**Product**
A mini quadcopter with a ring guard, sold as a set with its hand-held radio remote.

**Who and why**
- For an online toy brand. Buyers are families who fly indoors, in still air, without having flown before.
- Sets travel by parcel. One that arrives broken, or with a flat battery, comes back.
- Propellers break most often, so owners must be able to change them at home without tools.

**Targets**
- 100,000 sets a year.
- Craft: at most 95 mm across, 30 mm high and 18 g ready to fly.
- Remote: within 110 × 70 × 50 mm, controls included.
- Hover: 4.8 minutes (0.08 h) on one charge.
- Lift: at least 1.3 times its weight when the battery is nearly empty.
- It survives flying into a flat wall at 2 m/s, and the blades never touch the wall.
- Landed upside down on a floor, it rests clear of its propellers.
- Radio range: 25 m.
- The thumbs steer climb, turn, pitch and roll, and can trim the last three. The forefingers choose speed and flips.
- A thumb may lean on a steering control with 20 N.

**Must fit**
- The brand's charging lead: 2.0 × 0.6 mm DC plug, centre plus, with the charger in its USB end.
- Remote: two AAA cells (IEC LR03, up to 10.5 × 44.5 mm), bought by the owner.

**Rules**
- Toy safety to EN 71-1 and EN IEC 62115. The remote's cells are reached only with a tool, and any fastener of their cover stays attached to it.

**Price**
- Retail $25; landed cost at most $8 a set.

**Maker**
- A contract toy maker with sheet-metal, moulding, printing, machining, die-cutting and assembly departments. Its suppliers cover electronics, motors, batteries, springs, castings, textiles and packaging.

## Design

**What 18 grams has to do**

The craft must hover for 4.8 minutes, still climb on a nearly empty cell, and take a knock at 2 m/s. I reckon with 15.9 g at most. The knock then carries 0.5 × 0.0159 × 2² = 32 mJ. If the guard gives 1 mm like a spring, the peak force is 2 × 0.032 / 0.001 = 64 N. That sizes the guard's joints.

**Rotor size and motors**

Four 30 mm propellers stand on a 45 mm motor diagonal. Neighbouring shafts are 31.8 mm apart, which leaves 1.8 mm between blade tips.

The 95 mm limit would admit propellers of about 34 mm. For equal lift, torque grows with diameter: 0.27 × 34/30 = 0.31 mN m at full throttle. A 6 × 10 mm coreless motor gives 0.23 mN m lasting and 0.4 at its peak, so the smaller propeller suits it better.

Brushless motors would last longer, but each needs six transistors where a brushed one needs a single MOSFET. The $8 cost aim decides for brushed motors, with the propeller pressed straight on the 0.8 mm shaft.

I estimate 8 g of lift a rotor at 47,000 rpm. Full throttle takes 0.27 mN m, which is 0.27/0.503 + 0.04 = 0.58 A and above the 0.5 A lasting rating. Hover takes about 0.15 mN m, well inside it.

**A guard that also takes upside-down landings**

One hoop at blade height would keep walls away, but its top would lie below the tops of the hubs, and an upturned craft would land on them. I use two hoops, 85 mm across, with the blades turning between them. The upper hoop's top is at 25.4 mm and the hubs end at 23 mm, so upside down the hubs clear a floor by 2.4 mm. The blades reach 37.5 mm from the centre and the guard 42.5 mm, so a flat wall stays 5 mm away. The tips pass the posts with 1.8 mm to spare.

A separate guard could be replaced alone, but needs its own tool and fastenings. Instead, each shell carries one hoop. The price is that a broken hoop costs a shell.

Each hoop is 2.9 × 2.4 mm, with a groove of 1.4 × 1.65 mm facing the other hoop. The grooves save about 0.8 g in all and stop short of the posts. Both shells are PP with walls mostly 0.8 mm. ABS would add nearly 1 g. Each shell comes from a two-plate mould without slides.

Each spoke is split between the shells and tied by two pressed tenons, 3 × 1.3 mm. If one tenon took all 64 N, it would see 64/3.8 = 17 MPa in shear. PP yields in shear at roughly 18 MPa, so the margin is thin.

**Propeller material**

The blades are arched plates 0.5 mm thick over most of their length. Our moulds fill that in PA6, but want a thicker blade in PP. Three flats in the bore, 0.08 mm under size, grip the shaft. The hub stands 6.7 mm above the motor pod, where fingers can pull it.

**Board and cell as the core of the body**

An X-shaped, 0.8 mm FR4 board reaches all four motors and is clamped between the shells. A small central board would need eight long leads. Here each motor's two leads rise through a duct beside the can to the board's arm.

Each motor passes through the board. Six crush ribs hold it in the upper pod, and the lower cup traps it with 0.2 mm of play.

The cell is a 3.7 V, 120 mAh pouch of 3.5 g, 7.8 mm thick, in a belly under the board that ends 0.5 mm above the soles of the feet. A 6.5 mm pouch of 100 mAh would save 0.58 g, but the craft would hover for only 4.3 minutes. My estimate of lift on a nearly empty cell is 21 g, or 21/15.9 = 1.32 times the weight. A 150 mAh pouch would add 0.87 g and cut this to 21/16.8 = 1.25, which is too little. Between cell and board are 1.4 mm: 0.7 for low parts and 0.7 for swelling. A foam pad covers the cell's flat.

The four motors at full throttle, with the electronics, draw 4 × 0.58 + 0.06 = 2.4 A, against the cell's 3 A lasting.

**A remote around two AAA cells**

One cell in each grip would need two covers and two screws. Side by side under the board, both share one bay and one door. The case is 97 mm wide and about 60 mm from front to back.

The shells are ABS, mostly 1.6 mm thick, since mass hardly matters here. The front shell carries the board, and the rear shell the bay.

Bought 12 mm stick modules tilt 25° each way. A dome concentric with each pivot closes the window in the shell. With both axes hard over, a narrow gap opens at one corner; a longer skirt would come nearer the board. The domes are the only mouldings that need slides.

Under each stick, a 2 mm post on the bay's roof stops 0.2 mm short of the board. A 20 N thumb loads its end with 20/3.14 = 6.4 MPa.

Six trim buttons sit on tactile switches, with 0.4 mm of play so that no switch is held down. Two shoulder keys lie under the forefingers.

The door hooks in with two tongues. Its screw has a 2.2 mm thread and a 1.5 mm neck. It is turned once through a 1.8 mm lip, and then stays with the door.

**Wires and radio**

The remote's aerial is a stiff 30.5 mm wire, a quarter wave at 2.45 GHz. It stands off the board, and a fork in the rear shell holds it. Two supply leads loop in the right grip, so they can be soldered with the shells side by side. The craft's aerial wire lies under its canopy.

**Assembly and service**

The craft is built upside down: upper shell, board, motors, cell with pad, lower shell, four screws. The propellers go on last. The remote is built face down: buttons, board with its sticks, shoulder keys, rear shell, cells, door.

The owner changes propellers and AAA cells. The flight cell is soldered in, which saves a connector but makes it a workshop repair.

**Check against the brief**

- Craft size: met, 85 mm across (limit 95) and 25.4 mm high (limit 30).
- Craft mass: met by estimate, at most 15.9 g of the 18 allowed.
- Remote size: met, 97 × 60 × 45 mm over the sticks (limit 110 × 70 × 50).
- Hover, 4.8 minutes: not shown yet. At 15.9 g a motor takes 0.154/0.503 + 0.04 = 0.35 A and the craft 4 × 0.35 + 0.06 = 1.46 A, so 0.12 Ah lasts 60 × 0.12 / 1.46 = 4.9 minutes if all of it is usable. This margin and that of the lift, 1.32 times the weight on a nearly empty cell, are thin, and both have to be tested; if either fails, the craft must lose weight.
- Lift, 1.3 times weight: to be tested. If a rotor gave only 4 g, the craft would barely leave the floor, so a thrust stand comes before the propeller tools are hardened.
- Wall at 2 m/s: to be tested. The blades stand 5 mm inside the guard at rest, but its give and strength in the knock are unproved. The hoops' bending, and the posts' 1.8 mm to the tips, must be worked out first. A fall from 1 m arrives at 4.4 m/s, and I don't claim that.
- Upside-down landing: met on a flat floor, 2.4 mm clear.
- Range, 25 m: to be tested.
- Thumb and forefinger controls: met by two sticks, six trims and two keys.
- 20 N on a stick: pressed straight down, the post is fine, at 6.4 of ABS's roughly 40 MPa; a tilted stick, the bay's roof and the module are to be tested.
- Propeller change without tools: layout met; pull-off force to be tested.
- Charging plug and AAA cells: sizes met, by a 2.0 × 0.6 mm jack, 10.5 mm cradles and 48.8 mm for a 44.5 mm cell with its spring. The board's layout must still put plus on the jack's centre.
- Toy rules: tool-only access and a captive screw are built in; approval to be tested. The guard keeps off walls, not fingers. Blades at 47,000 rpm can cut a child, and a lift of 1.32 leaves no weight for a finger-proof grille. So the controller cuts all four motors when their current shows that a blade is touched, and the pack must warn to keep fingers, hair and eyes away. A test on a dummy finger must still show that the skin stays whole.
- Parcel: to be tested. Slide switches cut the electronics' supply, and the craft's knob lies inside the guard. The pack isn't drawn yet, and the drain of the motor circuits, which stay on the cell, needs a sum.
- Volume, 100,000 sets: not shown. Every hard plastic piece that we make is moulded, but the mould cavities and the hand-soldering of 14 leads a set are still to be planned.
- Cost: not costed; the sum against $8 must come before the moulds. Brushed direct drive, two-plate moulds and the guard moulded into the shells serve it.

One more weak spot remains: long full throttle overloads the motors. The controller needs a time limit for it, to be set from their heating.

A blocked motor can burn a child, and a knock or the cell's sag alone would be a vague sign of it. So each motor has a 20 mΩ shunt on the board, which costs it only 0.58 × 0.02 = 0.012 V at full throttle. The controller cuts all four motors when one draws more than its throttle explains. This is to be tested with the rotors held.

I hold back the craft's release until it has passed that test and the one on the dummy finger.

design.py (build123d, millimetres) builds the pieces and their assembly, and ends with product, the parts list, where each made piece names the folder of its shop programs. Its other words: bodies: what moves as one, the first standing still; joins: how the copies of a body hold; joints: a tree, each at 0 in the pose drawn; holds_by: the pair that keeps a setting, or hand, or load; stops: copies that meet at the end of a range; cables: drawn only; order: each copy with the way it comes from, and how far; show: about six seconds of the product at work; beside: lies by the product; yearly: how many are made in a year; spec: the ratings, loads, sizes and flows of such a product; turn: leaves its place by turning; drives: what moves each axis; balances: it walks, flies, swims or balances. Part 1 of 2:

FILE: design.py
"""HC615 ring-guard nano quadcopter with its remote control."""
import functools
import math

from build123d import *


# ---- Craft: X forward, Y left, Z up from the soles of its feet ----
MOTOR_CIRCLE = 22.5
ARMS = (45, 135, 225, 315)  # front left, rear left, rear right, front right
WALL = 0.8
RIB_BITE = 0.1  # a side, by which crush ribs grip what is pressed into them
BOARD_Z, BOARD_T = 10.4, 0.8
DECK = BOARD_Z + BOARD_T
WAIST = 9.8  # centre to flank; each flank is a hyperbola between two arms
CANOPY = (7.4, 2.9, 13.5)  # height at the centre, height far out on an arm, reach of the crown
TRAY = (6.5, 1.9, 11.5)  # the same for the underside
POD_D, POD_TOP, POD_MOUTH = 7.8, 16.3, 3.8
MOTOR_D, MOTOR_L, MOTOR_TOP = 6, 10, 15.5  # the longest can that the pod takes
MOTOR_SEAT = MOTOR_TOP - MOTOR_L
MOTOR_PLAY = 0.2  # round the can and under it
SHAFT_D, SHAFT_OUT = 0.8, 4.5
CUP_BOTTOM, FOOT_D = 4.0, 3.1
CUP_WINDOW_W, CUP_WINDOW_TOP, CUP_WINDOW_SILL = 2.4, 6.3, 2.1
DUCT_D, DUCT_OFFSET = 1.6, 2.85  # way of the motor leads beside the can
GUARD_R, HOOP_W, HOOP_H, HOOP_EDGE = 42.5, 2.9, 2.4, 0.7
GROOVE_W, GROOVE_H, GROOVE_EDGE = 1.4, 1.65, 0.4  # each hoop is a channel, open toward the other
LOWER_BRIDGES = ((ARMS[0], 5, 24),)  # what stays solid, at the posts: angle, length over the channel's mouth and under its floor
UPPER_BRIDGES = ((ARMS[0], 11, 12), (0, 5, 6))  # at the posts and midway between them, where a knock bends it most
LOWER_HOOP_Z, UPPER_HOOP_Z = 12.0, 24.2
POST_FOOT = LOWER_HOOP_Z + HOOP_H / 2
SPOKE_W, SPOKE_H = 3.0, 2.0
SPOKE_ROOT, SPOKE_KNEE, SPOKE_END, POST_KNEE = 25.7, 31, 37.2, 39
POD_EDGE = MOTOR_CIRCLE + POD_D / 2
POST_LINE = [(GUARD_R - HOOP_W - 0.1, UPPER_HOOP_Z), (POST_KNEE, POST_FOOT + 2.3), (POD_EDGE + 0.4, DECK + SPOKE_H)]  # inner face of the post, then top of the spoke
POST_BLEND, SPOKE_RISE = 2.5, (POST_FOOT - DECK) / (SPOKE_END - POD_EDGE)
POST_FACE, POST_BEVEL = (2.8, 2.0), 20  # width of a post's outer face at its head and at its foot, and the angle of its sides there
SPOKE_GAP = 0.3  # between the two halves of a spoke at the pod; it closes at the knee
LOWER_SEAM = [(POD_EDGE + 0.2, BOARD_Z), (POD_EDGE + 0.3, DECK - SPOKE_GAP), (SPOKE_KNEE, DECK + SPOKE_RISE * (SPOKE_KNEE - POD_EDGE)), (SPOKE_END, POST_FOOT)]
SPOKE_SOLE = [*((radius, POST_FOOT - HOOP_H + 0.1) for radius in (GUARD_R - HOOP_W / 2, POST_KNEE)), (SPOKE_ROOT, DECK - SPOKE_H - 0.2)]
TENONS, TENON = (33.5, 39.1), (3, 1.3, 1.9)  # two under each spoke: radii, then length, width and depth; a crash at 2 m/s shears them with 17 MPa at most
BELLY_L, BELLY_W, BELLY_R, BELLY_EDGE, BELLY_WALL = 21.2, 17.2, 3.1, 2.6, 0.7
LIPO, LIPO_EDGE, LIPO_TERRACE = (19, 15, 7.8), 2, (3.2, 2.5)  # size 781519; length and depth of the step at its thin end
LIPO_GAP = 1.4  # under the board, whose parts over the cell's flat stand 0.7 at most: 0.7 is left for it to swell
LIPO_Z = BOARD_Z - LIPO_GAP - LIPO[2]
BELLY_Z = LIPO_Z - BELLY_WALL  # for the cell and its room to swell
SLOTS, SLOT_TOP, SLOT_SILL = ((1.55, 1.5), (4.8, 2.4)), 5.4, 6.0  # middle and width of the vents, each way from the centre
SCREW_CIRCLE, SCREW_SEAT = 15.2, BOARD_Z - 1.2
CRAFT_SCREW, CRAFT_PILOT, CRAFT_SCREW_HOLE = (1.2, 5), 0.95, 1.5  # two diameters of full thread grip
MOTOR_HOLE = 6.2
NOTCH_L, NOTCH_H = 12.4, 1.9
JACK, JACK_R, JACK_BORE, JACK_AXIS = (7, 4.4, 3.3), 1.5, (2.05, 0.6, 6), 1.7  # takes a 2.0 x 0.6 DC plug; bore, pin and depth
JACK_PINS, JACK_TABS, JACK_HOLE = ((0.5, 1), (0.5, -1)), ((0, 2.6), (0, -2.6)), 0.7  # centre pin and sleeve through the board, two tabs on it
HOOD_W, HOOD_H, HOOD_R, HOOD_REACH = 6.5, 4.25, 2.3, 11
JACK_X = JACK[0] / 2 - HOOD_REACH  # its mouth is flush with the hood, so that all of the plug's grip stays outside
PAD, PAD_R, PAD_X = (13.6, 12, 1.5), 1, 0.6  # foam between the whole flat of the cell and the board
PAD_TONGUE = (2.4, 3.6)  # covers the pins of the charging jack
CRAFT_SWITCH, CRAFT_KNOB, CRAFT_SWITCH_Y, CRAFT_SWITCH_TRAVEL = (6.6, 2.7, 1.4), (1.3, 2.5, 0.8), 7.1, 1.5  # its knob stands 1.15 beyond the flank
CRAFT_SWITCH_LEADS, CRAFT_SWITCH_PEGS, CRAFT_SWITCH_HOLE = (2.25, -0.75, -2.25), (-1.5, 1.5), 0.9  # MSK-12C02 with its knob toward +Y; the middle lead is the common
HUB_D, HUB_Z, HUB_L, BLADE_Z = 2.8, 16.1, 6.9, 4.4
HUB_BORE_D, HUB_GRIP_D, HUB_BORE_L = 0.84, 0.72, MOTOR_TOP + SHAFT_OUT - HUB_Z  # three flats grip the 0.8 motor shaft, which bottoms in the bore
BLADE = (  # radius, chord, pitch angle, thickness; a nylon plate of 0.5, the least that the mould fills
    (0.6, 2.3, 27, 0.75), (2.5, 3.0, 26, 0.7), (4.5, 3.9, 24, 0.6), (6.5, 4.5, 21, 0.5), (8.5, 4.7, 19, 0.5),
    (10.5, 4.5, 17, 0.5), (12.3, 3.85, 16, 0.5), (13.7, 2.85, 15, 0.5), (14.6, 1.7, 14, 0.5), (15, 0.7, 14, 0.35))
BLADE_CAMBER, BLADE_LAND = 13, 0.22  # radius to which each section is arched, and thickness of its edges

# ---- Remote: X right, Y toward the shoulder keys from the sticks' centres, Z up from its back ----
SEAM, FACE, CASE_WALL = 16, 25, 1.6  # depth behind the seam and wall
OUTLINE = (  # right half, from the top: x and y at the seam, then the width of the rounded edge in front and behind
    (0, 19.6, 1.6, 6.5), (6.5, 19.6, 1.6, 6.5), (12.5, 19.7, 1.7, 6.6), (16, 20.8, 2.4, 7.5), (19.3, 21.7, 2.9, 8), (23.7, 20.7, 2.6, 7.3), (28, 18.6, 2.2, 6.5),
    (33.7, 14.6, 2.2, 6), (38.7, 9.6, 2.6, 6), (42.4, 4, 3.6, 6.5), (46, -5, 7, 8), (48, -15, 9.8, 9.5), (48.5, -24.5, 10.5, 10), (46.6, -32.2, 10.8, 10),
    (42, -36.6, 11, 10), (36, -37.9, 11.2, 10), (28.4, -36.1, 10, 9), (22.8, -32.1, 6.6, 7.5), (19.7, -28.7, 3.8, 6.3), (16, -27.1, 2.8, 5.5), (9, -27, 2.8, 5.5), (0, -27, 2.8, 5.5))
LIP_T, LIP_H, LIP_PLAY = 0.6, 0.8, 0.15
STEP = 0.45  # the grips and the middle panel stand this much proud
PANEL = ((5.5, 10.2), (5.5, -10.5), (15.2, -30))  # right edge of the middle panel
GRIP_EDGE = ((22.5, -17), (18.2, -21), (19.9, -30))
GRIP_TOP = ((37, 0.5), (46, 8.5))
THUMB_PAD = ((36.8, -8), (36.8, -22.3), (23, -25), (20.6, -21), (27, -12))
STICK_X, WINDOW, WINDOW_R = 21.5, 19.6, 8
MOUND_R, MOUND_STEP, MOUND_SPHERE, MOUND_CENTRE = 17.3, 2.2, 18.25, 17.75
MOUND_FOOT, PANEL_RAMP = 18, 1.6
MOUND_WALL = 1.2
LAMP_Y, LAMP_PANEL = 15.4, (13.6, 5.4)
BUTTONS = ((0, 3), (0, -5.4), (-4.2, -13.5), (4.2, -13.5), (25, -20.4), (33.2, -18))
BUTTON_D, BUTTON_OUT = 5.6, 4
BUTTON_FLANGE, BUTTON_PLAY = 0.9, 0.4  # free play under the shell, so that no switch is held down
KEY_ANGLE, KEY_REACH, KEY_CURVE, KEY_L, KEY_H, KEY_OUT = 50, 19, 45, 14, 7, 1.0
KEY_BEZEL, TOP_PANEL = (19, 6.6), (23, 18, 6.5)  # raised on the side wall: length and height; length at the seam and at the top, and height
KEY_BACK, KEY_EAR, KEY_EAR_DROP = 2.2, (2.8, 5, 1.05), 0.7  # from the outer wall to the key's back; pressed off its middle, it rocks on its ears
SWITCH_SLOT, SWITCH_PANEL = (5.6, 3.9), (24, 5)
PCB_TOP, PCB_T = 16.5, 1.2
PCB_OUTLINE = ((22.8, 17.1), (26.5, 14), (29.1, 14.3), (34.3, 9.9), (34.4, 7.3), (36.8, 5.3), (36.8, -26.4), (21.5, -26.4), (19.5, -24.4))  # right half
TACT, TACT_H, PRESS = (6, 6, 3.4), 6, 0.25
BUTTON_Z = FACE - CASE_WALL - BUTTON_PLAY - BUTTON_FLANGE
SIDE_TACT, SIDE_TACT_STEM = (2.55, 4.5, 3.3), 0.85
SIDE_TACT_REACH = KEY_REACH - KEY_BACK - SIDE_TACT_STEM - SIDE_TACT[0] / 2
SIDE_TACT_PINS, SIDE_TACT_LEGS = ((-0.6, -1.2), (-0.6, 1.2)), ((-2.7, -2.4), (-2.7, 2.4))  # its terminals and its bracket's legs pass through the board
KEY_Z = PCB_TOP - SEAM + SIDE_TACT[2] / 2  # the key's middle lies on its switch's plunger
REMOTE_SWITCH, REMOTE_KNOB, REMOTE_SWITCH_Y, REMOTE_SWITCH_TRAVEL = (8.6, 4.4, 4.4), (2, 5, 2), -21.7, 2  # the switch behind its knob
REMOTE_SWITCH_PINS, REMOTE_SWITCH_LEGS = ((-2, 0), (0, 0), (2, 0)), ((-4.1, 0), (4.1, 0))
STICK_FRAME, STICK_PIVOT, STICK_TILT = (12, 12, 10.4), 6.6, 25
STICK_POT, LEVER_D, LEVER_FLATS, LEVER_L, LEVER_GRIP = (9, 2.8, 9.5), 4, 3, 12.5, 4.8
STICK_LEGS = ((-4.3, -5.5), (4.3, -5.5), (-4.3, 5.5), (4.3, 5.5))
STICK_PINS = ((-2.5, 8), (0, 8), (2.5, 8), (-8, -2.5), (-8, 0), (-8, 2.5))
PIVOT_Z = PCB_TOP + STICK_PIVOT
DOME_R, CAP_Z, CAP_D, CAP_H, CAP_RIBS = 12.5, 17.1, 12.6, 4.4, 20
DOME_WALL, DOME_SKIRT, NECK_D, SOCKET_D = 1.1, 80, 5.2, 6.2
REMOTE_SCREW, REMOTE_PILOT, REMOTE_SCREW_HOLE, BOSS_D = (2.2, 6.5), 1.7, 2.5, 4.4
CASE_SCREWS = ((-41, -8), (41, -8), (-35, -30.5), (35, -30.5))
PCB_SCREWS = ((-8.8, 13.8), (8.8, 13.8), (-13, -20.6), (13, -20.6))
PCB_PINS, PCB_PIN_D = ((-33.5, -14), (17, -18.5)), 1.6  # locate the board
CASE_SCREW_SEAT = SEAM - 2.2
AAA_D, AAA_L, AAA_MOST_D = 10.3, 44.3, 10.5  # IEC LR03
BAY_L, BAY_W, BAY_Y, BAY_ROOF, BAY_WALL = 50.6, 22, -2.5, 12.2, 1.0
DOOR_T, DOOR_LEDGE, DOOR_PLAY, TONGUE_X, TONGUE_W = 1.3, 1.2, 0.2, 13, 5
DOOR_SCREW_Y = BAY_Y - BAY_W / 2 - 4.4
CELL_PITCH, CELL_Z = 11.4, BAY_ROOF - 0.45 - AAA_D / 2
CONTACT_T, CONTACT_W, CONTACT_H, CONTACT_SLOT, CONTACT_BARB, CONTACT_PIP = 0.3, 10.3, 10.4, 1.0, 0.3, 1.2
CONTACT_TAB = 3.2  # off the contact's middle, so that the plus tab comes up midway between the grounded legs of the right stick
DOOR_SCREW_SEAT, DOOR_LIP, DOOR_LIP_D = 2.0, 1.0, 1.8  # the door's screw is turned through this lip once, and then stays behind it
DOOR_SCREW, DOOR_SCREW_NECK = (2.2, 10), (1.5, 5.5)  # undone, its head stands out as the door's handle
CELLS_Y = (BAY_Y + CELL_PITCH / 2, BAY_Y - CELL_PITCH / 2)
LAMP_FLANGE_Z, LAMP_LEGS = FACE - 4.3, ((-1.27, 0), (1.27, 0))  # 3 mm lamp
TACT_TURNS, TACT_TABS = (0, 0, 90, 90, 90, 90), (7.2, 4.5)
SPRING_FITTED = BAY_L - 2 * CONTACT_T - CONTACT_PIP - AAA_L  # of 8 free

# ---- Where things stand ----
HEADING = 225
BLADE_ANGLES = (-4, 86, 8, 82)
HANDS = (-1, 1, -1, 1)  # seen from above, 1 turns anticlockwise
CRAFT = Location((0, 0, 0), (0, 0, HEADING))
UPPER_HOOP, LOWER_HOOP = Location((0, 0, UPPER_HOOP_Z)), Location((0, 0, LOWER_HOOP_Z), (180, 0, 0))
REMOTE = Location((25, -72, 0), (0, 0, -4))
MOTOR_PAD = (18.25, 0.72)  # solder pads of the motor leads, along and across the arm
CELL_PADS = ((-7.4, 2.8), (-7.4, -2.8))  # plus, minus
CRAFT_AERIAL, REMOTE_AERIAL = (8.3, -4.45), (4.4, 14.6)
AERIAL_D, AERIAL_L, AERIAL_Z, AERIAL_BEND, AERIAL_FORK = 0.8, 30.5, 6, 2.5, -8  # the remote's quarter wave stands off the board, then runs along the top wall through a fork
SUPPLY_PADS = ((30, CELLS_Y[0]), (30, CELLS_Y[1]))  # plus, minus


def polar(radius, angle):
    return radius * math.cos(math.radians(angle)), radius * math.sin(math.radians(angle))


def on_arms():
    return PolarLocations(0, len(ARMS), ARMS[0])


def flank(along):
    """Half the width of an arm, so far out from the centre."""
    return WAIST**2 / 2 / along


@functools.cache
def hull(crown, inset=0.0):
    """The four-armed dome on z = 0, its arms along X and Y as far as the motor axes; with inset, the room inside it."""
    middle, arm, reach = crown
    corner, ribs = WAIST / math.sqrt(2), []
    for out in (step / 8 for step in range(9)):
        ridge, along = MOTOR_CIRCLE * out, corner + (MOTOR_CIRCLE - corner) * (0.55 * out + 0.45 * out**2)
        inward = Vector(flank(along), along).normalized() * inset
        rim = Vector(along - inward.X * (1 - out**4), flank(along) - inward.Y)
        rib = []
        for t in (math.sin(math.radians(82 * k / 6)) / math.sin(math.radians(82)) for k in range(7)):
            x, y = ridge + (along - ridge) * t, flank(along) * t
            height = arm + (middle - arm) * math.exp(-(x * x + y * y) / reach**2) - inset
            fullness = (math.sqrt(1.02 - (x * y / (along * flank(along))) ** 2) - math.sqrt(0.02)) / (math.sqrt(1.02) - math.sqrt(0.02))
            rib.append(Vector(ridge + (rim.X - ridge) * t, rim.Y * t, height * fullness))
        ribs.append(rib)
    left = Face.make_surface_from_array_of_points(ribs, tol=0.002, min_deg=3, max_deg=4)
    sides = [left, left.mirror(Plane.XZ)]
    sill = Edge.make_line(ribs[-1][-1], (MOTOR_CIRCLE, -ribs[-1][-1].Y, 0))
    tip = Face(Wire([sill, *(side.edges().sort_by(Axis.X)[-1] for side in sides)]))
    rims = [sill, *(side.edges().sort_by(Axis.Z)[0] for side in sides)]
    quarters = lambda shapes: [shape.rotate(Axis.Z, 90 * k) for k in range(4) for shape in shapes]
    return Solid(Shell([*quarters([*sides, tip]), Face(Wire(quarters(rims)))])).fix()


def canopy(inset=0.0):
    return hull(CANOPY, inset).moved(Location((0, 0, DECK), (0, 0, ARMS[0])))


def tray(inset=0.0):
    return hull(TRAY, inset).moved(Location((0, 0, BOARD_Z), (180, 0, ARMS[0])))


def turned(*points, radii=None):
    """A solid of revolution about Z from its (radius, z) corners; radii rounds the corners with those numbers."""
    with BuildPart() as body:
        with BuildSketch(Plane.XZ) as section:
            Polygon(*points, align=None)
            for corner, radius in (radii or {}).items():
                fillet(section.vertices().sort_by_distance(points[corner])[0], radius)
        revolve(axis=Axis.Z)
    return body.part


def slab(*points, radii=None):
    """The same outline in X and Z, drawn out 4 to each side."""
    with BuildPart() as body:
        with BuildSketch(Plane.XZ) as section:
            Polygon(*points, align=None)
            for corner, radius in (radii or {}).items():
                fillet(section.vertices().sort_by_distance(points[corner])[0], radius)
        extrude(amount=4, both=True)
    return body.part


def tapered(plane, length, width, height, angle, radius=0.0):
    """A block that stands on the plane and narrows by the draft angle."""
    with BuildPart() as block:
        with BuildSketch(plane):
            RectangleRounded(length, width, radius) if radius else Rectangle(length, width)
        extrude(amount=height)
        draft(block.faces().filter_by(plane, reverse=True), plane, angle)
    return block.part


def facing_down(x, y, z, angle=0):
    return Plane((x, y, z), x_dir=(*polar(1, angle), 0), z_dir=(0, 0, -1))


def facing_up(x, y, z, angle=0):
    return Plane((x, y, z), x_dir=(*polar(1, angle), 0), z_dir=(0, 0, 1))


def crush_rib(mouth, end):
    """A rib along Z, its crest on x = 0 and its root toward +X, with a ramp at the mouth of its bore."""
    crest, root, high, ramp = 0.08, 0.38, 0.4, math.copysign(0.7, end - mouth)
    with BuildPart() as rib:
        with BuildSketch(Plane.XY.offset(mouth)):
            Polygon((0, -crest), (high, -root), (high, root), (0, crest), align=None)
        extrude(amount=end - mouth)
        add(slab((-high, end), (-high, mouth + 2 * ramp), (high, mouth), (high, end)), mode=Mode.INTERSECT)
    return rib.part


def ribbed(bore, shaft_d, count, mouth, end):
    """The bore, less the crush ribs that grip a shaft in it."""
    with BuildPart() as room:
        add(bore)
        with PolarLocations(shaft_d / 2 - RIB_BITE, count, 30):
            add(crush_rib(mouth, end), mode=Mode.SUBTRACT)
    return room.part


@functools.cache
def hoop_groove(bridges):
    middle, low, top = GUARD_R - HOOP_W / 2, -HOOP_H / 2, GROOVE_H - HOOP_H / 2
    with BuildPart() as groove:
        add(turned((middle - GROOVE_W / 2, low - 0.2), (middle + GROOVE_W / 2, low - 0.2), (middle + GROOVE_W / 2 - 0.04, top), (middle - GROOVE_W / 2 + 0.04, top), radii={2: 0.3, 3: 0.3}))
        for angle, mouth, floor in bridges:
            bridge = slab((-mouth / 2, low - 0.3), (mouth / 2, low - 0.3), (floor / 2, top + 0.1), (-floor / 2, top + 0.1))
            with PolarLocations(middle, len(ARMS), angle):
                add(bridge.rotate(Axis.Z, 90), mode=Mode.SUBTRACT)
    return groove.part


def hoop(bridges):
    """About z = 0, its channel open below."""
    inner, low, high = GUARD_R - HOOP_W, -HOOP_H / 2, HOOP_H / 2
    with BuildPart() as ring:
        add(turned((inner, low), (GUARD_R, low), (GUARD_R, high), (inner, high), radii={0: GROOVE_EDGE, 1: GROOVE_EDGE, 2: HOOP_EDGE, 3: HOOP_EDGE}))
        add(hoop_groove(bridges), mode=Mode.SUBTRACT)
    return ring.part


def spoke_seam(radius):
    """Height of the underside of a spoke's upper half."""
    return min(DECK + SPOKE_RISE * (radius - POD_EDGE), POST_FOOT)


def tenon_body(radius, *levels):
    """A tenon's section, upright and lying along the seam; each level is a height over the seam and a growth."""
    slope = SPOKE_RISE if radius < SPOKE_END else 0
    with BuildPart() as body:
        for height, grow in levels:
            with BuildSketch(Plane((radius, 0, spoke_seam(radius) + height), x_dir=(1, 0, slope), z_dir=(-slope, 0, 1))):
                RectangleRounded((TENON[0] + 2 * grow) * math.hypot(1, slope), TENON[1] + 2 * grow, 0.3 + grow)
        loft(ruled=True)
    return body.part


def tenon(radius):
    """With a chamfer at its root and a lead-in."""
    return tenon_body(radius, (0.2, 0.4), (-0.2, 0), (0.3 - TENON[2], -0.015), (-TENON[2], -0.2))


@functools.cache
def mortise(radius):
    """Through the lower half of a spoke; six ribs grip the tenon."""
    length, width, _ = TENON
    ribs = [(side * (length / 2 - RIB_BITE), 0, 90 - 90 * side) for side in (-1, 1)] + [(x, side * (width / 2 - RIB_BITE), 90 * side) for side in (-1, 1) for x in (-length / 4, length / 4)]
    with BuildPart() as room:
        add(tenon_body(radius, (0.1, 0.38), (-0.22, 0.06), (-3, 0.035)))
        for x, y, angle in ribs:
            with Locations(Location((radius + x, y, spoke_seam(radius + x)), (0, 0, angle))):
                add(crush_rib(-0.1, -3.3), mode=Mode.SUBTRACT)
    return room.part


def post_bevel(side):
    """The plane that narrows a post toward its outer face, most at its foot."""
    head, foot = (Vector(GUARD_R - 0.3, side * face / 2, z) for face, z in zip(POST_FACE, (UPPER_HOOP_Z, POST_FOOT)))
    return Plane(foot, z_dir=(head - foot).cross(Vector(*polar(1, -side * POST_BEVEL))) * side)


@functools.cache
def flank_notch():
    """The opening in the left flank, in front of the power switch."""
    return tapered(facing_up(0, WAIST, DECK - 1), NOTCH_L, 7, NOTCH_H + 1, 4)


def arched(plane, length, width, height, radius):
    """A drafted block whose two upper edges along X are round."""
    with BuildPart() as block:
        add(tapered(plane, length, width, height, 3))
        fillet(block.edges().group_by(Axis.Z)[-1].filter_by(Axis.X), radius)
    return block.part


@functools.cache
def hood_room():
    """The room for the charging jack, open to the rear; its cheeks and roof take a side pull on the plug."""
    return arched(facing_up(-WAIST + 1.6, 0, DECK - 1), 7, HOOD_W - 2 * WALL + 0.1, HOOD_H - WALL + 1, HOOD_R - WALL)


@functools.cache
def make_upper_shell():
    pod = turned((0, DECK), (POD_D / 2, DECK), (POD_D / 2 - 0.1, POD_TOP - 0.45), (3.1, POD_TOP - 0.45), (2.9, POD_TOP), (0, POD_TOP), radii={2: 0.6, 4: 0.3})
    slip = (MOTOR_D + MOTOR_PLAY) / 2
    bore = turned((0, DECK), (slip + 0.13, DECK), (slip + 0.05, DECK + 0.2), (slip, MOTOR_TOP - 0.5), (slip - 0.5, MOTOR_TOP), (POD_MOUTH / 2, MOTOR_TOP), (POD_MOUTH / 2, POD_TOP), (0, POD_TOP))
    bore = ribbed(bore, MOTOR_D, 6, DECK, MOTOR_TOP)  # 6 mm motor can, pressed up to the lip
    side_view = slab(*POST_LINE, (SPOKE_ROOT, DECK + SPOKE_H), (SPOKE_ROOT, DECK), (POD_EDGE, DECK), (SPOKE_END, POST_FOOT), (GUARD_R - 0.35, POST_FOOT), (GUARD_R - 0.2, UPPER_HOOP_Z), radii={1: POST_BLEND})
    with BuildPart() as spoke:
        add(side_view & tapered(facing_down(35, 0, UPPER_HOOP_Z + 1), 24, SPOKE_W + 0.3, 16, 0.6))
        for side in (-1, 1):
            split(bisect_by=post_bevel(side), keep=Keep.BOTTOM)
        for radius in TENONS:
            add(tenon(radius))
    boss = turned((0, DECK - 1), (1.3, DECK - 1), (1.36, DECK + 6), (0, DECK + 6))
    r, floor = CRAFT_PILOT / 2, SCREW_SEAT + CRAFT_SCREW[1] + 0.5
    pilot = turned((0, DECK), (r + 0.15, DECK), (r, DECK + 0.15), (r, floor), (0, floor))  # for a 1.2 thread-forming screw
    hood = arched(facing_up(-HOOD_REACH + 3.5, 0, DECK), 7, HOOD_W, HOOD_H, HOOD_R)
    with BuildPart() as room:
        add(canopy(WALL))
        with PolarLocations(MOTOR_CIRCLE, 4, ARMS[0]):
            add(turned((0, DECK - 1), (POD_D / 2 - 0.05, DECK - 1), (POD_D / 2 + 0.05, POD_TOP), (0, POD_TOP)), mode=Mode.SUBTRACT)
        with PolarLocations(SCREW_CIRCLE, 4, ARMS[0]):
            add(boss, mode=Mode.SUBTRACT)
    with BuildPart() as shell:
        add(canopy())
        add(hood)
        with PolarLocations(MOTOR_CIRCLE, 4, ARMS[0]):
            add(pod)
        add(room.part, mode=Mode.SUBTRACT)
        add(hood_room(), mode=Mode.SUBTRACT)
        add(flank_notch(), mode=Mode.SUBTRACT)
        with on_arms():
            add(spoke.part)
        with Locations(UPPER_HOOP):
            add(hoop(UPPER_BRIDGES))
        with PolarLocations(MOTOR_CIRCLE, 4, ARMS[0]):
            add(bore, mode=Mode.SUBTRACT)
        with PolarLocations(SCREW_CIRCLE, 4, ARMS[0]):
            add(pilot, mode=Mode.SUBTRACT)
    return shell.part


@functools.cache
def belly(inset=0.0):
    with BuildPart() as tub:
        add(tapered(facing_down(0, 0, BOARD_Z), BELLY_L - 2 * inset, BELLY_W - 2 * inset, BOARD_Z - BELLY_Z - inset, 2.5, BELLY_R - inset))
        fillet(tub.edges().group_by(Axis.Z)[0], BELLY_EDGE - inset)
    return tub.part


@functools.cache
def belly_slots():
    """Four vents in each side of the belly, which run round into its floor."""
    with BuildPart() as slots:
        for middle, width in SLOTS:
            with Locations((0, 0, SLOT_TOP)), GridLocations(2 * middle, 2 * (SLOT_SILL + 2), 2, 2):
                Box(width, 4, 5, align=(Align.CENTER, Align.CENTER, Align.MAX))
    return slots.part


@functools.cache
def cup_room():
    """Inside of a motor cup whose arm runs along X: the can's seat, the room for its leads, the hollow foot and the duct up to the board."""
    slip, seat, floor = (MOTOR_D + MOTOR_PLAY) / 2, MOTOR_SEAT - MOTOR_PLAY, CUP_BOTTOM + WALL
    room = turned((0, BOARD_Z), (slip + 0.16, BOARD_Z), (slip + 0.06, BOARD_Z - 0.4), (slip, MOTOR_SEAT + 0.05), (slip - 0.25, seat), (2.45, seat), (2.4, floor), (0.75, floor), (0.65, WALL), (0, WALL))
    duct = turned((0, BOARD_Z), (DUCT_D / 2 + 0.1, BOARD_Z), (DUCT_D / 2, floor + 0.1), (0, floor + 0.1))
    with BuildPart() as cup:
        add(room)
        with Locations((-DUCT_OFFSET, 0, 0)):
            add(duct)
        with Locations((-DUCT_OFFSET + 0.5, 0, floor + 0.1)):
            Box(1.6, 1.1, 1, align=(Align.CENTER, Align.CENTER, Align.MIN))
    return cup.part


@functools.cache
def cup_windows():
    """Four windows round the lower end of a cup."""
    with BuildPart() as windows:
        with Locations((0, 0, CUP_WINDOW_TOP)):
            with PolarLocations(CUP_WINDOW_SILL, 4, 45):
                Box(2.6, CUP_WINDOW_W, 4, align=(Align.MIN, Align.CENTER, Align.MAX))
    return windows.part


@functools.cache
def craft_screw_well():
    return turned((0, SCREW_SEAT), (1.45, SCREW_SEAT), (1.5, SCREW_SEAT - 3.5), (0, SCREW_SEAT - 3.5))


@functools.cache
def make_lower_shell():
    cup = turned((0, BOARD_Z), (POD_D / 2, BOARD_Z), (POD_D / 2 - 0.1, MOTOR_SEAT), (2.7, CUP_BOTTOM), (FOOT_D / 2 + 0.06, CUP_BOTTOM), (FOOT_D / 2 - 0.05, 0), (0, 0), radii={2: 1.2, 3: 0.6, 4: 0.4, 5: 0.4})
    duct = turned((0, BOARD_Z), (DUCT_D / 2 + 0.8, BOARD_Z), (DUCT_D / 2 + 0.6, CUP_BOTTOM + 0.2), (0, CUP_BOTTOM + 0.2), radii={2: 1})
    side_view = slab((SPOKE_ROOT, BOARD_Z), *LOWER_SEAM, (SPOKE_SOLE[0][0], POST_FOOT), *SPOKE_SOLE)
    spoke = side_view & tapered(facing_down(35, 0, POST_FOOT + 1), 24, SPOKE_W + 0.1, 8, 0.6)
    with BuildPart() as room:
        add(tray(WALL))
        with PolarLocations(SCREW_CIRCLE, 4, ARMS[0]):
            Cylinder(2.15, 40, mode=Mode.SUBTRACT)  # screw boss
            Box(1.6, 8, 40, mode=Mode.SUBTRACT)
    with BuildPart() as shell:
        add(tray())
        add(belly())
        with PolarLocations(MOTOR_CIRCLE, 4, ARMS[0]):
            add(cup)
        with PolarLocations(MOTOR_CIRCLE - DUCT_OFFSET, 4, ARMS[0]):
            add(duct)
        add(room.part, mode=Mode.SUBTRACT)
        add(belly(BELLY_WALL), mode=Mode.SUBTRACT)
        add(belly_slots(), mode=Mode.SUBTRACT)
        with on_arms():
            add(spoke)
        with Locations(LOWER_HOOP):
            add(hoop(LOWER_BRIDGES))
        with PolarLocations(MOTOR_CIRCLE, 4, ARMS[0]):
            add(cup_room(), mode=Mode.SUBTRACT)
            add(cup_windows(), mode=Mode.SUBTRACT)
        with PolarLocations(SCREW_CIRCLE, 4, ARMS[0]):
            add(craft_screw_well(), mode=Mode.SUBTRACT)
            Cylinder(CRAFT_SCREW_HOLE / 2, 40, mode=Mode.SUBTRACT)
        with on_arms():
            for radius in TENONS:
                add(mortise(radius), mode=Mode.SUBTRACT)
    return shell.part


def camber_line(forward, pitch):
    """Height over the blade's axis of a section's middle line, so far forward of it in plan."""
    cos, sin = polar(1, pitch)
    return forward * sin / cos - forward**2 / (2 * BLADE_CAMBER * cos**3)


def propeller(hand):
    """Two thin, arched and twisted blades on a tall hub; hand 1 turns anticlockwise, seen from above."""
    hub = turned((0, 0), (HUB_D / 2 - 0.05, 0), (HUB_D / 2, BLADE_Z - 1), (HUB_D / 2, BLADE_Z + 1), (HUB_D / 2 - 0.03, HUB_L), (0, HUB_L), radii={4: 1.0})
    stations = ((1, 0), (0.8, 0.7), (0.3, 1), (-0.55, 0.85), (-1, 0))  # from the leading edge back, with the share of the thickness there
    with BuildPart() as blade:
        for radius, chord, pitch, thick in BLADE:
            cos = math.cos(math.radians(pitch))
            upper, lower = ([(hand * along * chord / 2 * cos, BLADE_Z + camber_line(along * chord / 2 * cos, pitch) + side * (BLADE_LAND + share * (thick - BLADE_LAND)) / 2 / cos)
                             for along, share in stations] for side in (1, -1))
            with BuildSketch(Plane.YZ.offset(radius)):
                with BuildLine():
                    Spline(*upper)
                    Line(upper[-1], lower[-1])
                    Spline(*lower[::-1])
                    Line(lower[0], upper[0])
                make_face()
        loft()
    with BuildPart() as prop:
        add(hub)
        with PolarLocations(0, 2):
            add(blade.part)
        with BuildSketch():
            Circle(HUB_BORE_D / 2)
            RegularPolygon(HUB_GRIP_D / 2, 3, major_radius=False, mode=Mode.INTERSECT)
        extrude(amount=HUB_BORE_L, mode=Mode.SUBTRACT)
        add(turned((0, 0), (SHAFT_D / 2 + 0.2, 0), (0.3, 0.5), (0, 0.5)), mode=Mode.SUBTRACT)
    return prop.part


@functools.cache
def make_propeller_ccw():
    return propeller(1)


@functools.cache
def make_propeller_cw():
    return propeller(-1)


def flight_board_flank(count=12):
    """Points of the board's front flank, from the right motor ring to the left one."""
    end = MOTOR_CIRCLE - math.sqrt((POD_D / 2) ** 2 - flank(MOTOR_CIRCLE - 3) ** 2)
    reach = (end - flank(end)) / math.sqrt(2)
    return [(math.hypot(WAIST, y), y) for y in (reach * (2 * k / count - 1) for k in range(count + 1))]


@functools.cache
def make_flight_board():
    edge = flight_board_flank()
    with BuildPart() as board:
        with BuildSketch():
            with BuildLine():
                for turn in range(4):
                    here, after = ([Vector(p).rotate(Axis.Z, 90 * k) for p in edge] for k in (turn, turn + 1))
                    Spline(*here)
                    ThreePointArc(here[-1], polar(POD_EDGE, ARMS[turn]), after[0])
            make_face()
            with PolarLocations(MOTOR_CIRCLE, 4, ARMS[0]):
                Circle(MOTOR_HOLE / 2, mode=Mode.SUBTRACT)
            with PolarLocations(SCREW_CIRCLE, 4, ARMS[0]):
                Circle(CRAFT_SCREW_HOLE / 2, mode=Mode.SUBTRACT)
            with Locations(*((x, CRAFT_SWITCH_Y) for x in CRAFT_SWITCH_PEGS)):
                Circle(CRAFT_SWITCH_HOLE / 2, mode=Mode.SUBTRACT)
            with Locations(*((JACK_X + x, y) for x, y in JACK_PINS)):
                Circle(JACK_HOLE / 2, mode=Mode.SUBTRACT)
        extrude(amount=BOARD_T)
    return board.part


def pad_corners():
    front, side, tip, neck = PAD[0] / 2, PAD[1] / 2, -PAD[0] / 2 - PAD_TONGUE[0], PAD_TONGUE[1] / 2
    left = [(front, side), (-front, side), (-front, neck), (tip, neck)]
    return left + [(x, -y) for x, y in left[::-1]]


@functools.cache
def make_cell_pad():
    with BuildPart() as pad:
        with BuildSketch() as outline:
            Polygon(*pad_corners(), align=None)
            fillet(outline.vertices(), PAD_R)
        extrude(amount=PAD[2])
    return pad.part


@functools.cache
def make_motor_can():
    """Coreless motor, its rear cap on z = 0: can, cap, bushes and the central magnet in one"""
    play, r = SHAFT_D / 2 + 0.02, MOTOR_D / 2
    return turned((0, 0), (r, 0), (r, MOTOR_L), (play, MOTOR_L), (play, 3.1), (1.75, 3.1), (1.75, MOTOR_L - 1.5), (r - 0.4, MOTOR_L - 1.5), (r - 0.4, 1.8), (play, 1.8), (play, 0.8), (0, 0.8), radii={1: 0.2, 2: 0.5})


@functools.cache
def make_motor_rotor():
    """Its shaft with the self-supporting coil."""
    r, tip = SHAFT_D / 2, MOTOR_L + SHAFT_OUT
    return turned((0, 0.85), (r, 0.85), (r, 1.9), (2.45, 1.9), (2.45, MOTOR_L - 1.7), (1.9, MOTOR_L - 1.7), (1.9, 2.8), (r, 2.8), (r, tip - 0.1), (r - 0.1, tip), (0, tip))


@functools.cache
def make_lipo_cell():
    """Pouch cell; the tabs and the protection board lie under tape at its thin rear end."""
    length, width, thick = LIPO
    with BuildPart() as cell:
        Box(length, width, thick, align=(Align.CENTER, Align.CENTER, Align.MIN))
        fillet(cell.edges(), LIPO_EDGE)
        with Locations((-length / 2, 0, thick)):
            Box(2 * LIPO_TERRACE[0], width, 2 * LIPO_TERRACE[1], mode=Mode.SUBTRACT)
    return cell.part


@functools.cache
def make_charging_jack():
    """DC jack on z = 0, its mouth toward -X."""
    bore, pin, depth = JACK_BORE
    with BuildPart() as jack:
        Box(*JACK, align=(Align.CENTER, Align.CENTER, Align.MIN))
        fillet(jack.edges().group_by(Axis.Z)[-1].filter_by(Axis.X), JACK_R)
        with Locations(Location((-JACK[0] / 2, 0, JACK_AXIS), (0, 90, 0))):
            add(turned((0, 0), (bore / 2 + 0.3, 0), (bore / 2, 0.3), (bore / 2, depth), (pin / 2, depth), (pin / 2, 1.5), (0, 1.2)), mode=Mode.SUBTRACT)
        with Locations(*JACK_PINS):
            Box(0.45, 0.25, BOARD_T + 0.5, align=(Align.CENTER, Align.CENTER, Align.MAX))
        with Locations(*JACK_TABS):
            Box(1.2, 0.8, 0.2, align=(Align.CENTER, Align.CENTER, Align.MIN))
    return jack.part


def slide_switch_body(size, knob, travel, pins=()):
    """Side-actuated slide switch on z = 0; its knob points along +Y."""
    with BuildPart() as body:
        Box(*size, align=(Align.CENTER, Align.CENTER, Align.MIN))
        with Locations((0, 0, size[2] / 2)):
            Box(knob[0] + 1.6 + travel + 0.6, size[1] - 0.7, knob[2] + 0.1, mode=Mode.SUBTRACT)
            Box(knob[0] + travel, size[1], knob[2] + 0.1, align=(Align.CENTER, Align.MIN, Align.CENTER), mode=Mode.SUBTRACT)
        for pin in pins:
            with Locations(pin):
                Box(0.4, 0.55, PCB_T + 0.8, align=(Align.CENTER, Align.CENTER, Align.MAX))
    return body.part


@functools.cache
def make_craft_switch():
    with BuildPart() as switch:
        add(slide_switch_body(CRAFT_SWITCH, CRAFT_KNOB, CRAFT_SWITCH_TRAVEL))
        with Locations(*((x, -CRAFT_SWITCH[1] / 2) for x in CRAFT_SWITCH_LEADS)):
            Box(0.4, 0.9, 0.15, align=(Align.CENTER, Align.MAX, Align.MIN))
        with Locations(*((x, 0) for x in CRAFT_SWITCH_PEGS)):
            Cylinder(0.375, 0.5, align=(Align.CENTER, Align.CENTER, Align.MAX))
    return switch.part


def slide_switch_knob(size, knob):
    with BuildPart() as slider:
        with Locations((0, 0, size[2] / 2)):
            Box(knob[0] + 1.6, size[1] - 0.8, knob[2])
            Box(knob[0], size[1] / 2 + knob[1], knob[2], align=(Align.CENTER, Align.MIN, Align.CENTER))
    return slider.part


@functools.cache
def tapping_screw(d, length, blunt=False, neck=None):
    """Pan-head thread-forming screw with a cross recess; neck: diameter and length of a plain shank under the head."""
    head, high = 0.95 * d, 0.83 * d
    tip, point = (0.35 * d, d / 3) if blunt else (0.1 * d, 0.8 * d)
    shank = [(d / 2, -neck[1]), (neck[0] / 2, -neck[1]), (neck[0] / 2, 0)] if neck else [(d / 2, 0)]
    with BuildPart() as screw:
        add(turned((0, high), (head, high), (head, 0), *shank[::-1], (d / 2, point - length), (tip, -length), (0, -length), radii={1: 0.4 * d}))
        with Locations((0, 0, high)):
            Box(d, 0.22 * d, d, mode=Mode.SUBTRACT)
            Box(0.22 * d, d, d, mode=Mode.SUBTRACT)
    return screw.part


def rim_points(inset=0.0):
    """The case's outline at the seam, clockwise: each point moved in by inset, its inward normal, and its two edge widths."""
    rows = [*OUTLINE, *((-x, *rest) for x, *rest in OUTLINE[-2:0:-1])]
    spots = [Vector(x, y) for x, y, *_ in rows]
    normals = [((spots[(k + 1) % len(spots)] - spot).normalized() + (spot - spots[k - 1]).normalized()).normalized().rotate(Axis.Z, -90) for k, spot in enumerate(spots)]
    return [(spot + normal * inset, normal, row[2:]) for spot, normal, row in zip(spots, normals, rows)]


def contour(points, z):
    """A closed curve through one point for each row of the outline, with a slight crease where each grip leaves the bridge."""
    spots = [spot for spot, *_ in rim_points()]
    runs = [0]
    for a, b in zip(spots, spots[1:] + spots[:1]):
        runs.append(runs[-1] + (b - a).length)
    spots = [Vector(p.X, p.Y, z) for p in (*points, points[0])]
    whole = Edge.make_spline(spots[:-1], periodic=True, parameters=runs)
    cuts = {0: 0, 5: 0, 10: 0, 14: 0, 18: 4, 24: 4, 28: 0, 32: 0, 37: 0, 42: 0}
    way = lambda k, sense: whole.derivative_at(spots[k], 1).rotate(Axis.Z, sense * cuts[k])
    return Wire([Edge.make_spline(spots[a:b + 1], [way(a, 1), way(b, -1)], parameters=runs[a:b + 1], scale=False) for a, b in zip(cuts, list(cuts)[1:])])


@functools.cache
def case_half(side, inset=0.0, drop=None):
    """The front (1) or rear (-1) half of the case as a solid; inset moves its wall in, and drop its flat face."""
    depth = (FACE - SEAM if side > 0 else SEAM) - (inset if drop is None else drop)
    rims, levels = rim_points(inset), []
    core = [Vector(math.copysign(min(abs(spot.X), 33), spot.X), min(max(spot.Y, -22), 0)) for spot, *_ in rims]
    ways = [(normal + (heart - spot).normalized() * 1.5).normalized() for (spot, normal, _), heart in zip(rims, core)]
    for t in (k / 4 for k in range(5)):
        run, rise = 3 * t * (1 - t) ** 2 * 0.05 + 3 * t * t * (1 - t) * 0.3 + t**3, 3 * t * (1 - t) ** 2 * 0.58 + 3 * t * t * (1 - t) * 0.92 + t**3
        widths = [edges[side < 0] - inset * min(0.9, edges[side < 0] / 8) for _, _, edges in rims]
        levels.append(contour([spot + way * width * run for (spot, _, _), way, width in zip(rims, ways, widths)], SEAM + side * depth * rise))
    return Solid.make_loft(levels)


def case_prism(inset, low, high):
    return Solid.extrude(Face(contour([spot for spot, *_ in rim_points(inset)], low)), (0, 0, high - low))


def both_sides(points):
    return [points, [(-x, y) for x, y in points[::-1]]]


def key_place(side):
    """X runs out through the middle of the shoulder key, from the centre of its stick."""
    return Location((side * STICK_X, 0, SEAM), (0, 0, 90 - side * (90 - KEY_ANGLE)))


@functools.cache
def key_window(side):
    """The part of a shoulder key's window in the front (1) or rear (-1) shell."""
    plane = (facing_up if side > 0 else facing_down)(KEY_REACH - 0.5, 0, -side * (LIP_H + 0.5))
    height = KEY_H / 2 + side * KEY_Z + 0.2 + LIP_H + 0.5
    return tapered(plane, 5.6, KEY_L + 0.4 + 2 * height * math.tan(math.radians(3)), height, 3)


@functools.cache
def switch_slot():
    return tapered(facing_up(0, OUTLINE[-1][1] + 0.5, SEAM - 0.5), SWITCH_SLOT[0] + 0.3, 5, SWITCH_SLOT[1] + 0.5, 3)


def mound_room(inset):
    """The solid under a stick's mound, inset from its skin."""
    radius = MOUND_SPHERE - inset
    foot = min(radius * 0.9, MOUND_R - 0.7 - inset)
    with BuildPart() as room:
        with BuildSketch(Plane.XZ):
            with BuildLine():
                spring = (foot, MOUND_CENTRE + math.sqrt(radius**2 - foot**2))
                Polyline((0, MOUND_CENTRE + radius), (0, FACE - 3), (foot + 0.1, FACE - 3), spring)
                RadiusArc(spring, (0, MOUND_CENTRE + radius), -radius)
            make_face()
        revolve(axis=Axis.Z)
    return room.part


def boss(z_from, z_to, d):
    """A round boss that is d across at its free end z_to, with draft."""
    return turned((0, z_from), (d / 2 + 0.012 * abs(z_to - z_from), z_from), (d / 2, z_to), (0, z_to))


def pilot_hole(mouth, depth):
    """Blind hole that runs up from its mouth, for a 2.2 thread-forming screw."""
    r = REMOTE_PILOT / 2
    return turned((0, mouth), (r + 0.3, mouth), (r + 0.04, mouth + 0.4), (r + 0.04 - depth / 100, mouth + depth), (0, mouth + depth))


@functools.cache
def make_front_shell():
    flange = turned((0, FACE - 3), (MOUND_FOOT + 0.1, FACE - 3), (MOUND_FOOT, FACE + 0.1), (MOUND_R - 0.4, FACE + MOUND_STEP), (0, FACE + MOUND_STEP), radii={3: 1.2})
    outer, inner, lowered = mound_room(0), mound_room(MOUND_WALL), case_half(1, 0.25, STEP)
    r, tip = PCB_PIN_D / 2 - 0.1, PCB_TOP - PCB_T - 0.5
    pin = turned((0, PCB_TOP + 0.1), (r, PCB_TOP + 0.1), (r, tip + 0.4), (r - 0.3, tip), (0, tip))
    with BuildPart() as panel:
        add(tapered(facing_up(0, OUTLINE[-1][1] + 0.5, SEAM), SWITCH_PANEL[0], 1.5, SWITCH_PANEL[1], 3))
        fillet(panel.edges().group_by(Axis.Z)[-1].filter_by(Axis.Y), 3)
    top = [*GRIP_TOP, (46, 30), (-46, 30), *((-x, y) for x, y in GRIP_TOP[::-1]), (-12, PANEL[0][1]), (12, PANEL[0][1])]
    with BuildPart() as steps:
        with BuildSketch(Plane.XY.offset(FACE + 1)):
            Polygon(*top, align=None)
            for strip in both_sides([*PANEL[1:], *GRIP_EDGE[::-1], (12, -8)]):
                Polygon(*strip, align=None)
        extrude(amount=-11, taper=1.5)
        add(lowered, mode=Mode.SUBTRACT)
        with Locations(key_place(1), key_place(-1)):
            add(tapered(facing_up(KEY_REACH, 0, -2), 8, KEY_BEZEL[0], KEY_BEZEL[1] + 2, 3), mode=Mode.SUBTRACT)
        with Locations((0, OUTLINE[0][1])):
            add(slab((-TOP_PANEL[0] / 2, SEAM - 2), (TOP_PANEL[0] / 2, SEAM - 2), (TOP_PANEL[1] / 2, SEAM + TOP_PANEL[2]), (-TOP_PANEL[1] / 2, SEAM + TOP_PANEL[2])), mode=Mode.SUBTRACT)
    with BuildPart() as room:
        add(case_half(1, CASE_WALL))
        with Locations((-STICK_X, 0), (STICK_X, 0)):
            add(inner)
        with Locations(*CASE_SCREWS):
            add(boss(FACE, SEAM - 1, BOSS_D), mode=Mode.SUBTRACT)
        with Locations(*PCB_SCREWS):
            add(boss(FACE, PCB_TOP, BOSS_D), mode=Mode.SUBTRACT)
        with Locations(*PCB_PINS):
            add(boss(FACE, PCB_TOP + 0.1, 2.4), mode=Mode.SUBTRACT)
    with BuildPart() as shell:
        add(case_half(1))
        add(steps.part, mode=Mode.SUBTRACT)
        with BuildSketch(Plane.XY.offset(FACE - 0.3)):
            for pad in both_sides(list(THUMB_PAD)):
                Polygon(*pad[::-1], align=None)
        extrude(amount=1, mode=Mode.SUBTRACT)
        with Locations((0, LAMP_Y, FACE)):
            Box(*LAMP_PANEL, 2 * (STEP + 0.25), mode=Mode.SUBTRACT)
        with BuildSketch(Plane.YZ):
            Polygon((PANEL[0][1] - PANEL_RAMP, FACE), (PANEL[0][1] + 0.1, FACE - STEP), (PANEL[0][1] + 0.1, FACE + 1), (PANEL[0][1] - PANEL_RAMP, FACE + 1), align=None)
        extrude(amount=12, both=True, mode=Mode.SUBTRACT)
        add(panel.part)
        with Locations((-STICK_X, 0), (STICK_X, 0)):
            add(flange)
            add(outer)
        add(room.part, mode=Mode.SUBTRACT)
        add(case_prism(CASE_WALL - LIP_T - LIP_PLAY, SEAM - 1, SEAM + LIP_H + LIP_PLAY) - case_prism(CASE_WALL + 0.6, SEAM - 2, SEAM + 2), mode=Mode.SUBTRACT)
        with Locations(*CASE_SCREWS):
            add(boss(SEAM + 0.5, SEAM - 1, BOSS_D))  # spigot
            add(pilot_hole(SEAM - 1, 7.8), mode=Mode.SUBTRACT)
        with Locations(*PCB_SCREWS):
            add(pilot_hole(PCB_TOP, 6), mode=Mode.SUBTRACT)
        with Locations(*PCB_PINS):
            add(pin)
        with BuildSketch(Plane.XY.offset(FACE + 4)):
            with Locations((-STICK_X, 0), (STICK_X, 0)):
                RectangleRounded(WINDOW, WINDOW, WINDOW_R)
        extrude(amount=10, mode=Mode.SUBTRACT)
        with BuildSketch(Plane.XY.offset(FACE - 3)):
            with Locations(*BUTTONS):
                Circle(BUTTON_D / 2 + 0.2)
            with Locations((0, LAMP_Y)):
                Circle(1.7)  # 3 mm lamp
        extrude(amount=8, mode=Mode.SUBTRACT)
        with Locations(key_place(1), key_place(-1)):
            add(key_window(1), mode=Mode.SUBTRACT)
        add(switch_slot(), mode=Mode.SUBTRACT)
    return shell.part


@functools.cache
def bay(grow=0.0):
    """Room for two AAA cells, open to the back; grown, it is the bay's outside."""
    with BuildPart() as room:
        for z, length, width in ((-1 if not grow else 0.5, BAY_L + 0.3, BAY_W + 0.9), (BAY_ROOF + grow, BAY_L, BAY_W)):
            with BuildSketch(Plane((0, BAY_Y, z))):
                Rectangle(length + 2 * grow, width + 2 * grow)
        loft(ruled=True)
    return room.part


def door_plate(grow, low, high):
    """The door's outline, with the ear for its screw."""
    hinge, ledge = BAY_Y + BAY_W / 2 + 0.2, BAY_Y - BAY_W / 2 - 0.4 - DOOR_LEDGE
    with BuildPart() as plate:
        with BuildSketch(Plane.XY.offset(low)):
            with Locations((0, (hinge + ledge) / 2)):
                RectangleRounded(BAY_L + 2 * (DOOR_LEDGE + grow), hinge - ledge + 2 * grow, 0.6 + grow)
            with Locations((0, DOOR_SCREW_Y + 1)):
                RectangleRounded(7 + 2 * grow, 8.4 + 2 * grow, 3 + grow)
        extrude(amount=high - low)
    return plate.part

@functools.cache
def door_recess():
    with BuildPart() as recess:
        add(door_plate(DOOR_PLAY, -1, DOOR_T))
        with Locations((0, DOOR_SCREW_Y)):
            add(turned((0, 0), (3.5, 0), (3.4, DOOR_SCREW_SEAT + DOOR_LIP), (0, DOOR_SCREW_SEAT + DOOR_LIP)))
    return recess.part


@functools.cache
def case_screw_well():
    return turned((0, -1), (2.5, -1), (2.3, CASE_SCREW_SEAT), (0, CASE_SCREW_SEAT))


@functools.cache
def door_pilot():
    """The pilot for the door's screw lies behind a wider bore, into which its thread backs out."""
    mouth, thread = DOOR_SCREW_SEAT + DOOR_LIP, DOOR_SCREW_SEAT + DOOR_SCREW_NECK[1]
    r, floor = REMOTE_PILOT / 2, DOOR_SCREW_SEAT + DOOR_SCREW[1] + 0.6
    return turned((0, mouth), (1.7, mouth), (1.4, mouth + 0.4), (1.35, thread - 0.5), (r + 0.04, thread), (r - 0.01, floor), (0, floor)).moved(Location((0, DOOR_SCREW_Y)))


@functools.cache
def tongue_slot():
    """The slot in the bay's wall that a tongue of the door hooks into."""
    return tapered(facing_down(0, BAY_Y + BAY_W / 2 + 1.1, BAY_ROOF + 2), TONGUE_W + 2, 3.4, BAY_ROOF + 2 - CASE_WALL, 3.2)


@functools.cache
def make_rear_shell():
    guide_x, guide_h = BAY_L / 2 - CONTACT_SLOT - 0.5, BAY_ROOF - 3
    with BuildPart() as fork:  # catches the aerial as the case is shut
        add(tapered(facing_up(0, 0, 0), 1.1, 12, AERIAL_Z + 3, 0.5))
        with BuildSketch(Plane.YZ):
            r = AERIAL_D / 2 + 0.1
            Polygon(*[(side * y, AERIAL_Z + z) for side in (1, -1) for y, z in ((r, -r), (r + 0.03, r), (2.5, 3.1))[::side]], align=None)
        extrude(amount=1, both=True, mode=Mode.SUBTRACT)
    with BuildPart() as ledge:
        add(door_plate(DOOR_PLAY + 1.1, 0.5, DOOR_T + 1.1))
        split(bisect_by=Plane.XZ.offset(-BAY_Y - BAY_W / 2 - 0.5))
    with BuildPart() as room:
        add(case_half(-1, CASE_WALL))
        add(case_prism(CASE_WALL, SEAM, SEAM + 2))
        add(bay(BAY_WALL), mode=Mode.SUBTRACT)
        add(ledge.part, mode=Mode.SUBTRACT)
        with Locations((0, DOOR_SCREW_Y)):
            add(boss(0.5, DOOR_SCREW_SEAT + 2.1, 9.2), mode=Mode.SUBTRACT)
            add(boss(0.5, DOOR_SCREW_SEAT + DOOR_SCREW[1] + 1.6, BOSS_D), mode=Mode.SUBTRACT)
        with Locations((0, DOOR_SCREW_Y + 2.4, 0.5)):
            Box(2.4, 2.4, BAY_ROOF - 0.5, align=(Align.CENTER, Align.CENTER, Align.MIN), mode=Mode.SUBTRACT)
        with Locations(*CASE_SCREWS):
            add(boss(0, SEAM, 6.8), mode=Mode.SUBTRACT)
        with Locations((-STICK_X, 0), (STICK_X, 0)):
            add(boss(BAY_ROOF, PCB_TOP - PCB_T - 0.2, 2), mode=Mode.SUBTRACT)  # takes the thumb's push on the stick
        with Locations((AERIAL_FORK, REMOTE_AERIAL[1])):
            add(fork.part, mode=Mode.SUBTRACT)
    with BuildPart() as shell:
        add(case_half(-1))
        add(case_prism(CASE_WALL - LIP_T, SEAM, SEAM + LIP_H))
        add(room.part, mode=Mode.SUBTRACT)
        add(bay(), mode=Mode.SUBTRACT)
        add(door_recess(), mode=Mode.SUBTRACT)
        add(door_pilot(), mode=Mode.SUBTRACT)
        for x in (-guide_x, guide_x):  # guides of the contacts
            for y in (BAY_Y - BAY_W / 2 - 0.6, BAY_Y + BAY_W / 2 + 0.6):
                add(tapered(facing_down(x, y, BAY_ROOF + 0.3), 1.06, 4.6, guide_h, 0.5) & bay(BAY_WALL - 0.2))
        add(tapered(facing_down(guide_x, BAY_Y, BAY_ROOF + 0.3), 1.06, 4, guide_h, 0.5))
        add(tapered(facing_down(guide_x + 1, BAY_Y, BAY_ROOF + 0.2), 2.2, 1.1, guide_h - 0.5, 0.5))
        add(tapered(facing_down(0, BAY_Y, BAY_ROOF + 0.1), BAY_L - 14, 1.15, BAY_ROOF - CELL_Z - 1, 1))  # parts the two cells
        with Locations(*[(BAY_L / 2 - CONTACT_SLOT / 2 + 0.1, y - CONTACT_TAB, BAY_ROOF) for y in CELLS_Y]):
            Box(CONTACT_SLOT, 2.6, 2, align=(Align.CENTER, Align.CENTER, Align.MIN), mode=Mode.SUBTRACT)  # solder tabs pass through
        with Locations((-TONGUE_X, 0), (TONGUE_X, 0)):
            add(tongue_slot(), mode=Mode.SUBTRACT)
        with Locations(*CASE_SCREWS):
            add(case_screw_well(), mode=Mode.SUBTRACT)
            Cylinder(REMOTE_SCREW_HOLE / 2, 2 * FACE, mode=Mode.SUBTRACT)
            r = BOSS_D / 2 + 0.2  # the front shell's spigot seats here
            add(turned((0, SEAM - 1), (r, SEAM - 1), (r + 0.01, SEAM - 0.3), (r + 0.15, SEAM), (0, SEAM)), mode=Mode.SUBTRACT)
        with Locations(key_place(1), key_place(-1)):
            add(key_window(-1), mode=Mode.SUBTRACT)
    return shell.part


@functools.cache
def make_battery_door():
    edge, under = BAY_Y + BAY_W / 2 + 0.2, CASE_WALL + DOOR_PLAY
    with BuildPart() as cradle:
        with BuildSketch(Plane.YZ):
            with Locations((BAY_Y, DOOR_T)):
                Rectangle(CELL_PITCH + 6.4, 1.4, align=(Align.CENTER, Align.MIN))
            with Locations(*[(y, CELL_Z + (AAA_MOST_D - AAA_D) / 2) for y in CELLS_Y]):
                Circle(AAA_MOST_D / 2, mode=Mode.SUBTRACT)
        extrude(amount=0.55, both=True)
    with BuildPart() as door:
        add(door_plate(0, 0, DOOR_T))
        with GridLocations(TONGUE_X, 0, 2, 1):
            add(cradle.part)
        with Locations((0, DOOR_SCREW_Y)):
            add(turned((0, 0), (3.15, 0), (3.15, DOOR_SCREW_SEAT + DOOR_LIP), (0, DOOR_SCREW_SEAT + DOOR_LIP)))
            add(turned((0, 0), (2.25, 0), (2.2, DOOR_SCREW_SEAT), (DOOR_LIP_D / 2 + 0.15, DOOR_SCREW_SEAT), (DOOR_LIP_D / 2, DOOR_SCREW_SEAT + 0.15), (DOOR_LIP_D / 2, 4), (0, 4)), mode=Mode.SUBTRACT)
        with BuildSketch(Plane.YZ.offset(-TONGUE_X), Plane.YZ.offset(TONGUE_X)):
            Polygon((edge - 1.4, DOOR_T), (edge, DOOR_T), (edge, under), (edge + 1.8, under), (edge + 1.8, under + 0.6), (edge + 1, under + 1), (edge - 0.9, under + 1), align=None)
        extrude(amount=TONGUE_W / 2, both=True)
    return door.part


def lever_end(grow, low):
    with BuildPart() as end:
        with BuildSketch(Plane.XY.offset(low)):
            Circle(LEVER_D / 2 + grow)
            Rectangle(LEVER_FLATS + 2 * grow, 2 * LEVER_D, mode=Mode.INTERSECT)
        extrude(amount=LEVER_L - low)
    return end.part


def thumb_cap():
    """Dished and ribbed, its rim on z = 0."""
    r = CAP_D / 2
    with BuildPart() as rib:
        with BuildSketch(Plane.XZ):
            with BuildLine():
                Polyline((3.7, CAP_H), (3.5, CAP_H - 0.8), (r - 1, 2), (r - 0.9, 0), (r, 0), (r - 0.05, 1.4))
                RadiusArc((r - 0.05, 1.4), (3.7, CAP_H), -3.2)
            make_face()
        extrude(amount=0.5, both=True)
    with BuildPart() as cap:
        with BuildSketch(Plane.XZ):
            with BuildLine():
                Polyline((0, CAP_H - 0.9), (0, -0.3), (r - 0.3, 0), (r - 0.35, 1.4))
                RadiusArc((r - 0.35, 1.4), (3.3, CAP_H - 0.25), -3)
                TangentArc((0, CAP_H - 0.9), (3.3, CAP_H - 0.25), tangent=(1, 0))
            make_face()
        revolve(axis=Axis.Z)
        with PolarLocations(0, CAP_RIBS):
            add(rib.part)
    return cap.part
